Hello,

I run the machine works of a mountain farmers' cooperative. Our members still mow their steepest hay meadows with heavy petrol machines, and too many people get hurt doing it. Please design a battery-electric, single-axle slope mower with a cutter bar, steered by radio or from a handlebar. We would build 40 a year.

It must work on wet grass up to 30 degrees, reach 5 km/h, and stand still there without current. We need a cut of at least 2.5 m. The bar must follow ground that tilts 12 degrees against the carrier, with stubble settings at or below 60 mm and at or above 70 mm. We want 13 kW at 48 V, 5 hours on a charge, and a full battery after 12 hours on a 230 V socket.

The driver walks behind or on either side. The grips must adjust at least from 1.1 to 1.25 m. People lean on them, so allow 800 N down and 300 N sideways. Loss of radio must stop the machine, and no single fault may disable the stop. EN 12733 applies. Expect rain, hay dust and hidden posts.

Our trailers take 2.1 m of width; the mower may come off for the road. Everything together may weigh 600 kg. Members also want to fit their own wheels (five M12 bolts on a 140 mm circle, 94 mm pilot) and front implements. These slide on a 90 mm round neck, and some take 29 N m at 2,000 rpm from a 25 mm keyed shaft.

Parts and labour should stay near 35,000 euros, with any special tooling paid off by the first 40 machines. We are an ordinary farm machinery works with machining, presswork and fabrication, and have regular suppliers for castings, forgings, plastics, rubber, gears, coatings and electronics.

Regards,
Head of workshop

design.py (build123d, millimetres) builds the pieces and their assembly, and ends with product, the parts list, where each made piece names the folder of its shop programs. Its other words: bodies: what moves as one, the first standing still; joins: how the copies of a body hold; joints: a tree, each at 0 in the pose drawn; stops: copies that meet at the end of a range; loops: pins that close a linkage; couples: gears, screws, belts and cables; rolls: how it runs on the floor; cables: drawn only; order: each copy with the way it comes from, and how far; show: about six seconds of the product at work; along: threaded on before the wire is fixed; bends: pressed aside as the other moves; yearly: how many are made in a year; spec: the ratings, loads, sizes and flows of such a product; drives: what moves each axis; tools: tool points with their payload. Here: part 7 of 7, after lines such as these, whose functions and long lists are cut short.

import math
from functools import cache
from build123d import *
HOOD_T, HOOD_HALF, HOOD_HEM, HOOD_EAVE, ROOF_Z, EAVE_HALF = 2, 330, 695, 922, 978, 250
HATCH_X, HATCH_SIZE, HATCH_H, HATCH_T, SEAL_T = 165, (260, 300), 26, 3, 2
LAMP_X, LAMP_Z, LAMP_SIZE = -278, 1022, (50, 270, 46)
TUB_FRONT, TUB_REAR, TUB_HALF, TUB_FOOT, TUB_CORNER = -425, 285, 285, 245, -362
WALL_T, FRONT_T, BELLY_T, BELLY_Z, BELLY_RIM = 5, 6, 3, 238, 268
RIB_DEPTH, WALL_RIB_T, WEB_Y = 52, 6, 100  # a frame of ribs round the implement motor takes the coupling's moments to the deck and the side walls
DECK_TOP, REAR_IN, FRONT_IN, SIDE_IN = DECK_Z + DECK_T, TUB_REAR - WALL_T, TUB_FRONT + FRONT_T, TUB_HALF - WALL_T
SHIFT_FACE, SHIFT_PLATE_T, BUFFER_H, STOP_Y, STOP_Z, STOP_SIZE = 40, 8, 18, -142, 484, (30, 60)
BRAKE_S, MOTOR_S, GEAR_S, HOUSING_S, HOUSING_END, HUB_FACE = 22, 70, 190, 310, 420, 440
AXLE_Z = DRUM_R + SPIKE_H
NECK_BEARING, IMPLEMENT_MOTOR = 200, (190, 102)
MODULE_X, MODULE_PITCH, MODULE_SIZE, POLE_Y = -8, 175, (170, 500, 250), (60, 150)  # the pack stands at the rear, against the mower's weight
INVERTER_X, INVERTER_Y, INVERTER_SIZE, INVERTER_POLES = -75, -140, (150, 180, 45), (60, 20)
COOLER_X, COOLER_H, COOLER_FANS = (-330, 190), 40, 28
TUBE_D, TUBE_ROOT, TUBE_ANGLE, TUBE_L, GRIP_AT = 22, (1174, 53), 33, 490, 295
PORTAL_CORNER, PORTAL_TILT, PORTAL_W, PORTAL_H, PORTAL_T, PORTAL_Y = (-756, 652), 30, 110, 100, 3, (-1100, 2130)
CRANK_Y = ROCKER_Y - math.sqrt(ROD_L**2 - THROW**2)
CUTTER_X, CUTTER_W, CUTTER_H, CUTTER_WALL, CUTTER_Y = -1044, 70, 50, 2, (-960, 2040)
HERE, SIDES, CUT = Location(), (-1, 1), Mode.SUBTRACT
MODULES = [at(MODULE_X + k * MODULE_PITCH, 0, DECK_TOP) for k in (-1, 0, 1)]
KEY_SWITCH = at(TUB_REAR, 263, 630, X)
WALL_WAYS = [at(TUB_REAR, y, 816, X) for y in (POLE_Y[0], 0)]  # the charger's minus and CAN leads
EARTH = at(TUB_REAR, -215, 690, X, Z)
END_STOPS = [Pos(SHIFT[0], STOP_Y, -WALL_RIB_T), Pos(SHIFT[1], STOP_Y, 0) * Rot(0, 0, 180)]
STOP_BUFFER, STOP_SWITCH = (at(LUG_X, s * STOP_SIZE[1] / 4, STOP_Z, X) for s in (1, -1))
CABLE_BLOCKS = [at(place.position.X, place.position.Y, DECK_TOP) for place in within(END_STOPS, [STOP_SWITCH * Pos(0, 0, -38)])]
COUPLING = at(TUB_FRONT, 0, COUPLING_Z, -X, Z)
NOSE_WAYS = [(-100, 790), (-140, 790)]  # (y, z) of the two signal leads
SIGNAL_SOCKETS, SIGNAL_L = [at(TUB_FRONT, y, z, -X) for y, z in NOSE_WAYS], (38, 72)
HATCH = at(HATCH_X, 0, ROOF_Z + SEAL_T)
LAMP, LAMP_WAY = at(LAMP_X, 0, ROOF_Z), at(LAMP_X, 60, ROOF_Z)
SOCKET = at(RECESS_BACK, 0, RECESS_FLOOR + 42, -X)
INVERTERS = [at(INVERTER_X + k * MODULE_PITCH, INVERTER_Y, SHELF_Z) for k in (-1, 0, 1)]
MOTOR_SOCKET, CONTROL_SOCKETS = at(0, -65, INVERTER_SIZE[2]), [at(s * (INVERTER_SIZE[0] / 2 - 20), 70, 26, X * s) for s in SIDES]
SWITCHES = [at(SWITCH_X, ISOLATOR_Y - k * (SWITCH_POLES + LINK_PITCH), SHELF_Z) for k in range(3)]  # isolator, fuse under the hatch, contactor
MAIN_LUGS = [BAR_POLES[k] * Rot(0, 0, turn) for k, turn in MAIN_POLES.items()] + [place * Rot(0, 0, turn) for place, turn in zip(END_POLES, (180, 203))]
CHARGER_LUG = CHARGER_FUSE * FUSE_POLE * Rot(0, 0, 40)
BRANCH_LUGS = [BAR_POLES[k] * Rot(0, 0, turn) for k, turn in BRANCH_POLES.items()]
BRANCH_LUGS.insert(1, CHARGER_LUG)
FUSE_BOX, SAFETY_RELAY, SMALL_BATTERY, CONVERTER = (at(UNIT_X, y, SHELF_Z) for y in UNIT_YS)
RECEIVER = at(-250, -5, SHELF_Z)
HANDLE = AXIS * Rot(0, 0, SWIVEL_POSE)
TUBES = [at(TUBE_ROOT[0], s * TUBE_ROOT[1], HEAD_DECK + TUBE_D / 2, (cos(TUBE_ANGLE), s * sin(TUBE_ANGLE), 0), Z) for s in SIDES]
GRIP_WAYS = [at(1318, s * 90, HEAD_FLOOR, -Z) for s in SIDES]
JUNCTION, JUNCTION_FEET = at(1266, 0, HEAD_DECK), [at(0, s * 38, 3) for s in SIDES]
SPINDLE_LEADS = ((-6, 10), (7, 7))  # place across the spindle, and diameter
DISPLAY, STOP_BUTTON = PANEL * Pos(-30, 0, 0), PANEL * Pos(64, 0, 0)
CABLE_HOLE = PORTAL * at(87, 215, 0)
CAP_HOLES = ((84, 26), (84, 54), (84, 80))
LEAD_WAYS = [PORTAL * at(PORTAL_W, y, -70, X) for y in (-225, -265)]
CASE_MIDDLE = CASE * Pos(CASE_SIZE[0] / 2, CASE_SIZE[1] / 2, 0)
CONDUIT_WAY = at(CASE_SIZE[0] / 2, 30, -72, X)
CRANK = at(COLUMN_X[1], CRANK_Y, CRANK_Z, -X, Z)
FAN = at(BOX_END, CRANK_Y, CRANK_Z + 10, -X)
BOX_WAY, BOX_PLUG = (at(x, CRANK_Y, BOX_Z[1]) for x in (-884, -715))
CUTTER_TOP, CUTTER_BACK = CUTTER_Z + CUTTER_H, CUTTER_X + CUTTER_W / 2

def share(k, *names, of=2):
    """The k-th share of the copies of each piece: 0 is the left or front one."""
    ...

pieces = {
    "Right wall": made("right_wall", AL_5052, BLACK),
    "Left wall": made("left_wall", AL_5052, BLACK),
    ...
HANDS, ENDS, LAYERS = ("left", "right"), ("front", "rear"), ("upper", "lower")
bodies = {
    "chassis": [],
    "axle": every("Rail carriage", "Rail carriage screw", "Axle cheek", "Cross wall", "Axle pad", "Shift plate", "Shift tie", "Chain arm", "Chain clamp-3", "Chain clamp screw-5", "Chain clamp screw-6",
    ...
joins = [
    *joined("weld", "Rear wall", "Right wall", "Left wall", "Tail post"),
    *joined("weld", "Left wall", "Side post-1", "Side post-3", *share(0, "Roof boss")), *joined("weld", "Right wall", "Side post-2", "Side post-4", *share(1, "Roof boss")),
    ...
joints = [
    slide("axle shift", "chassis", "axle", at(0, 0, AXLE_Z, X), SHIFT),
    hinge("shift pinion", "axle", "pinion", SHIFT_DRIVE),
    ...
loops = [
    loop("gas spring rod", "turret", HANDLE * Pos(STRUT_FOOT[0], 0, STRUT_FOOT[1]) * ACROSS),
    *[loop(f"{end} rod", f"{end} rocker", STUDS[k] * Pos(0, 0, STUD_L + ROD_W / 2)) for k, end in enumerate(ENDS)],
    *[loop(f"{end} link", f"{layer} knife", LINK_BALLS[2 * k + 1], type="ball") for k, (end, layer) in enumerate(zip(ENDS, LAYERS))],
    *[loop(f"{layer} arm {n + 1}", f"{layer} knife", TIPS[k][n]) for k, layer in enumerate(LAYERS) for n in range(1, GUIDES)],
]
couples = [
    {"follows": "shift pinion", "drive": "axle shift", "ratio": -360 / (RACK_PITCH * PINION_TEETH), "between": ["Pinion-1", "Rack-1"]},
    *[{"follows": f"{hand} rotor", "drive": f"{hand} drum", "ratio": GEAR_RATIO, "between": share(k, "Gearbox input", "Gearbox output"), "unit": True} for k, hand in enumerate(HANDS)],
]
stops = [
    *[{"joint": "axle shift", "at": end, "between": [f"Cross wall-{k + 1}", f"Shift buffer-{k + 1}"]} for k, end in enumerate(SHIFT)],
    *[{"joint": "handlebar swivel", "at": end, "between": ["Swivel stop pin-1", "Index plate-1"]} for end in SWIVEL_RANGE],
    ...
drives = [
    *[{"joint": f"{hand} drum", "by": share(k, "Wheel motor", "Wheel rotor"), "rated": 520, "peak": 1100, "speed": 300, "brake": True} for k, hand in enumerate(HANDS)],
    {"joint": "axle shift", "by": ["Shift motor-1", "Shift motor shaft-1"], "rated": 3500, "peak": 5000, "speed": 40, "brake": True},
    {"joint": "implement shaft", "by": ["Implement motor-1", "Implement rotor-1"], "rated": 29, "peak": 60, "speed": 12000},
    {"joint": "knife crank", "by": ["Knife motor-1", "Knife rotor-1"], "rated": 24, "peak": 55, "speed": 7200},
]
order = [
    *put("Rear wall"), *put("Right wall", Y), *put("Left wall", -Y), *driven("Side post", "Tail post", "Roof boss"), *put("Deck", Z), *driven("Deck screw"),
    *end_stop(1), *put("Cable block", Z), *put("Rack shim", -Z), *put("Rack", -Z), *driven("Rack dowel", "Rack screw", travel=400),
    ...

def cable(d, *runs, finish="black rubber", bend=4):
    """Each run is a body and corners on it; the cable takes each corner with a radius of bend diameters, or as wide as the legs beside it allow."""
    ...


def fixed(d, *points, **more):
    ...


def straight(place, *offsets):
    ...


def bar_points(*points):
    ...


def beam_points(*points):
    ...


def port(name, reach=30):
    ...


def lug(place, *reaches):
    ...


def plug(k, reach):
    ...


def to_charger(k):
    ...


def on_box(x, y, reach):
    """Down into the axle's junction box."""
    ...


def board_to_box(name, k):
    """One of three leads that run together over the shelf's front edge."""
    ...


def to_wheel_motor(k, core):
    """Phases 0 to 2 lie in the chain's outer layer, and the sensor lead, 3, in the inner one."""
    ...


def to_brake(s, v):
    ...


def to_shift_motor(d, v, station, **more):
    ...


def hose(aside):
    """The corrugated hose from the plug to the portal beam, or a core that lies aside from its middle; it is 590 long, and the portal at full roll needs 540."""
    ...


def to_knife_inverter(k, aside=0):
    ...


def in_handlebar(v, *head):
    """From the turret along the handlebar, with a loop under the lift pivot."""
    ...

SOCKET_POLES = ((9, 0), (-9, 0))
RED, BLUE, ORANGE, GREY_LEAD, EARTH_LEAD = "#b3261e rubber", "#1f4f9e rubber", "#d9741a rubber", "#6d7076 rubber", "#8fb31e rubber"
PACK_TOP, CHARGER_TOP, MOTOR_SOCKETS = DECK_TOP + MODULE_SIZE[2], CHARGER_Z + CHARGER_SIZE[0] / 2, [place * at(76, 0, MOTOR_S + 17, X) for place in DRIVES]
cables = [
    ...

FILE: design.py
    fixed(14, *lug(MAIN_LUGS[1], 0, 70), (-40, 230, 904), *lug(MAIN_LUGS[4], 0), finish=RED),
    fixed(14, *lug(MAIN_LUGS[5], 0, 14), *lug(MAIN_LUGS[3], 14, 0), finish=RED),
    fixed(8, *lug(BRANCH_LUGS[0], 0), *to_charger(0), finish=BLUE),
    fixed(8, *lug(CHARGER_LUG, 0, 70), (TUB_REAR + 40, 112, CHARGER_TOP), finish=RED),
    fixed(6, SAFETY_RELAY * Pos(60, 8, 40), (176, 43, 885), (176, 134, 940), (270, 134, 940), (TUB_REAR + 40, 134, 890), (TUB_REAR + 40, 134, CHARGER_TOP), finish=GREY_LEAD),
    fixed(5, MODULES[2] * Pos(20, 0, MODULE_SIZE[2] + 6), *straight(WALL_WAYS[1], -30), *to_charger(1), finish=GREY_LEAD),
    fixed(4, EARTH * Pos(0, -16, 1), (300, -180, 690), (304, -160, 690), finish=EARTH_LEAD),
    fixed(12, *lug(BRANCH_LUGS[2], 0, 12), (-300, -10, 906), SOCKET * Pos(*SOCKET_POLES[1], -30), finish=BLUE),
    fixed(12, *lug(BRANCH_LUGS[4], 0, 80), (45, -30, 912), FUSE_BOX * Pos(-30, -8, 30), finish=RED),
    fixed(12, FUSE_BOX * Pos(-60, -12, 18), (-140, -36, 864), (-200, -16, 910), (-280, 14, 920), SOCKET * Pos(*SOCKET_POLES[0], -30), finish=RED),
    fixed(7, *lug(BRANCH_LUGS[3], 0, 24), FUSE_BOX * Pos(50, -14, 30), finish=BLUE),
    fixed(7, *lug(BRANCH_LUGS[5], 0, 60), FUSE_BOX * Pos(36, 12, 30), finish=RED),
    fixed(8, FUSE_BOX * Pos(60, 14, 18), (172, -6, 863), (172, 176, 863), CONVERTER * Pos(60, -24, 18)),
    fixed(6, SMALL_BATTERY * Pos(-60, 20, 45), (-9, 125, 886), (-1, 186, 866), CONVERTER * Pos(-60, -14, 20)),
    fixed(6, *port("supply"), (-20, 70, 858), (-6, 168, 856), CONVERTER * Pos(-60, -32, 10)),
    fixed(28, *plug(0, 92), (-372, -205, 715), (-374, 0, 600), COUPLING * Pos(IMPLEMENT_MOTOR[0] / 2 + 16, 0, -FRONT_T - 45), finish=ORANGE),
    fixed(22, *plug(1, 30), (-200, -243, 886), (-354, -244, 890), (-354, -244, 742), (-296, -120, 740), (-296, 40, 748), *on_box(-10, 20, 120), finish=ORANGE, bend=3.4),
    fixed(22, *plug(2, 90), (-378, -256, 914), (-378, -232, 790), (-340, -232, 700), (-318, -120, 700), *on_box(-10, -26, 76), finish=ORANGE),
    fixed(8, FUSE_BOX * Pos(8, -10, 30), (93, -30, 936), (0, 44, 926), (-52, 76, 903), (-100, 100, 900), (-100, 104, 824), (-286, 104, 824), *on_box(24, -26, 60)),
    *[fixed(5, *board_to_box(name, k), finish=colour) for k, (name, colour) in enumerate((("left brake", "black rubber"), ("right brake", "black rubber"), ("shift drive", GREY_LEAD)))],
    *[to_wheel_motor(k, core) for k in range(2) for core in range(4)],
    to_brake(-1, 5), to_brake(1, 14), to_shift_motor(8, -5, -50), to_shift_motor(5, -15, -110, finish=GREY_LEAD),
    fixed(4, *port("rear limit", 26), (-200, 258, 868), (-120, 258, 856), (267, 258, 856), (267, 250, 760), *straight(CABLE_BLOCKS[1], 60, STOP_Z - DECK_TOP), END_STOPS[1] * STOP_SWITCH * Pos(0, 0, -20), finish=GREY_LEAD),
    fixed(4, *port("front limit", 16), (-262, 214, 850), (-372, 208, 850), (-404, 150, 700), (-406, -100, 690), *straight(CABLE_BLOCKS[0], 40, STOP_Z - DECK_TOP - WALL_RIB_T), END_STOPS[0] * STOP_SWITCH * Pos(0, 0, -20), finish=GREY_LEAD),
    *[cable(4, ("axle", (20, s * 14, AXLE_Z), (72, s * 14, AXLE_Z), (68, s * (MOTOR_S + 2), AXLE_Z)), finish=GREY_LEAD) for s in SIDES],
    fixed(4, *port("cooler", 20), (-174, 227, 848), (-115, 216, 850), (-115, 170, 828), (-100, 20, 828), (204, -20, 825), (COOLER_X[1] + 14, INVERTER_Y + INVERTER_SIZE[1] / 2, 825)),
    fixed(4, *port("contactor", 50), (-10, 61, 848), (182, 61, 848), (180, -22, 862), SWITCHES[2] * Pos(-22, 18, 17)),
    fixed(5, *port("key", 34), (-125, 232, 858), (-100, 236, 820), (-40, 262, 800), (200, 263, 780), *straight(KEY_SWITCH * Pos(4, 0, 0), -75, -45)),
    fixed(6, SAFETY_RELAY * Pos(-60, 14, 45), (-30, 50, 890), (-30, 200, 890), (-30, 236, 815), (20, 262, 785), (180, 266, 760), *straight(KEY_SWITCH * Pos(-4, 0, 0), -90, -45), finish=GREY_LEAD),
    fixed(7, *port("safety relay", 25), (-275, 221, 912), (-200, 258, 906), (-5, 260, 880), (10, 150, 912), (0, 46, 876), SAFETY_RELAY * Pos(-60, 8, 30)),
    fixed(5, RECEIVER * Pos(60, 26, 25), (-20, 30, 872), SAFETY_RELAY * Pos(-60, -4, 26), finish=GREY_LEAD),
    fixed(6, *port("receiver"), RECEIVER * Pos(2, 35, 15), finish=GREY_LEAD),
    fixed(4, HATCH * Pos(-20, 0, HATCH_H), (145, 0, 930), (-40, 30, 916), (-110, 60, 910), (-220, 16, 910), RECEIVER * Pos(30, 20, 40)),
    fixed(5, *port("inverters", 30), (-222, 50, 885), (-330, 44, 880), *straight(INVERTERS[0] * CONTROL_SOCKETS[0], 26, 6), finish=GREY_LEAD),
    *[fixed(5, *straight(INVERTERS[k] * CONTROL_SOCKETS[1], 6), *straight(INVERTERS[k + 1] * CONTROL_SOCKETS[0], 6), finish=GREY_LEAD) for k in range(2)],
    fixed(5, *straight(INVERTERS[2] * CONTROL_SOCKETS[1], 6, 28), (184, -110, 866), (TUB_REAR + 40, -110, 860), (TUB_REAR + 40, -110, CHARGER_TOP), finish=GREY_LEAD),
    *[fixed(5, (x + 20, 0, PACK_TOP + 6), (x + MODULE_PITCH - 20, 0, PACK_TOP + 6), finish=GREY_LEAD) for x in (MODULE_X - MODULE_PITCH, MODULE_X)],
    fixed(5, *port("lamp", 45), *straight(LAMP_WAY, -60, LAMP_Z - ROOF_Z - LAMP_SIZE[2] / 2)),
    fixed(6, *port("mower bus"), (-346, 70, 858), (-350, 20, 790), *straight(SIGNAL_SOCKETS[0], -60, -14)),
    fixed(6, *port("mower stop", 44), (-346, 56, 858), (-342, 0, 800), *straight(SIGNAL_SOCKETS[1], -70, -14)),
    cable(10, ("chassis", *port("handlebar", 20), (-225, 62, 851), (-170, 20, 853), HANDLE * Pos(0, SPINDLE_LEADS[0][0], 852)), ("turret", *bar_points((0, -6, 1006), (-51, -10, 1099), (76, -23, 1098), (95, -22, 1030))),
          *in_handlebar(-22, HANDLE * DISPLAY * Pos(0, 0, -18))),
    cable(7, ("chassis", SAFETY_RELAY * Pos(-60, -14, 12), HANDLE * Pos(0, SPINDLE_LEADS[1][0], 858)), ("turret", *bar_points((0, 7, 1006), (-50, 16, 1099), (76, 24, 1098), (96, 24, 1030))),
          *in_handlebar(24, *bar_points((1201, 26, 1084)), HANDLE * JUNCTION * Pos(-14, 22, 8)), finish=GREY_LEAD),
    cable(5, ("head", *straight(HANDLE * STOP_BUTTON, -30, -46), *bar_points((1226, 40, 1086)), HANDLE * JUNCTION * Pos(-14, 28, 8))),
    cable(5, ("head", HANDLE * JUNCTION * Pos(-14, -20, 8), *bar_points((1215, -20, 1083), (1212, -50, 1100)), HANDLE * DISPLAY * Pos(-24, -10, -18))),
    *[cable(6, ("head", HANDLE * tube * Pos(-17, 0, GRIP_AT), HANDLE * tube * Pos(-48, 0, GRIP_AT - 40), *straight(HANDLE * way, 50, 4, -16), HANDLE * JUNCTION * Pos(14, s * 20, 8)), bend=8)
      for tube, way, s in zip(TUBES, GRIP_WAYS, SIDES)],
    cable(28, *hose(0), ("portal", *straight(CABLE_HOLE, -14)), bend=3.2),
    *[cable(12, *hose(aside), ("portal", *beam_points((87, 215 + aside, t + 12 - 12 * k), (u, -300, t + 12 - 12 * k), (u, -400, t), (u, PORTAL_Y[0], t)), *to_knife_inverter(k)), bend=7.5)
      for k, (aside, (u, t)) in enumerate(zip((-6.2, 6.2), CAP_HOLES))],
    *[cable(6, ("chassis", *straight(socket, SIGNAL_L[1], SIGNAL_L[1] + 30), (-565, y + 30, 690)),
            ("portal", (-565 + 12 * k, y - 20, 590), (-560 + 12 * k, y - 115, 610), *straight(way, 45, -3, 6 * k - 29), *to_knife_inverter(2, 3 - 6 * k)), bend=6)
      for k, (socket, (y, _), way) in enumerate(zip(SIGNAL_SOCKETS, NOSE_WAYS, LEAD_WAYS))],
    cable(24, ("portal", *straight(CASE_MIDDLE * CONDUIT_WAY, -30, 20), *straight(BOX_WAY, 20), CRANK * Pos(78, 0, -56))),
    cable(4, ("portal", CRANK * Pos(72, 0, -70), (-840, CRANK_Y, 266), (-640, CRANK_Y + 20, 262), (-590, CRANK_Y + 20, 250), FAN * Pos(20, -60, 14))),
]

product = {
    "name": "Remote-controlled electric slope mower with portal cutter bar",
    "yearly": 40,
    "pieces": pieces, "bodies": bodies, "joins": joins, "joints": joints, "loops": loops, "couples": couples, "stops": stops, "drives": drives, "cables": cables, "order": order,
    "bends": [share(k, "Brush", name) for k in range(2) for name in ("Wheel gearbox", "Gearbox output", "Wheel hub")]
    + [["Energy chain-1", copy] for copy in ("Chain clamp-3", "Chain arm-1", "Cross wall-2", "Wheel motor-2")],
    "rolls": {"along": [-1, 0, 0], "wheels": [[f"{hand} drum", *share(k, "Spike")] for k, hand in enumerate(HANDS)]},
    "tools": [{"on": "Cutter bar-1", "at": [CUTTER_X, sum(CUTTER_Y) / 2, CUTTER_TOP], "payload_kg": 20}],  # the crop that lies on the bar
    "show": [
        {"move": {"roll": 500, "knife crank": 1440, "portal roll": 0, "handlebar swivel": 0, "left disc": -200, "right disc": 160, "height pin": 8}, "seconds": 2.5, "steady": True},
        {"move": {"roll": 800, "knife crank": 2520, "portal roll": 0, "handlebar swivel": 0, "axle shift": -245, "implement shaft": 720, "handlebar lift": 10}, "seconds": 2, "steady": True},
        {"move": {"index pin": 8}, "seconds": 0.3},
        {"move": {"roll": 1100, "knife crank": 3600, "portal roll": 0, "axle shift": 0, "handlebar swivel": 90, "handlebar lift": 0}, "seconds": 2, "steady": True},
        {"move": {"index pin": 0, "height pin": 0}, "seconds": 0.3},
    ],
    # The mass is an estimate for the carrier with full battery and the portal mower.
    "spec": {"grams": 480000, "volts": 48, "watts": 13000, "run_hours": 5},
}
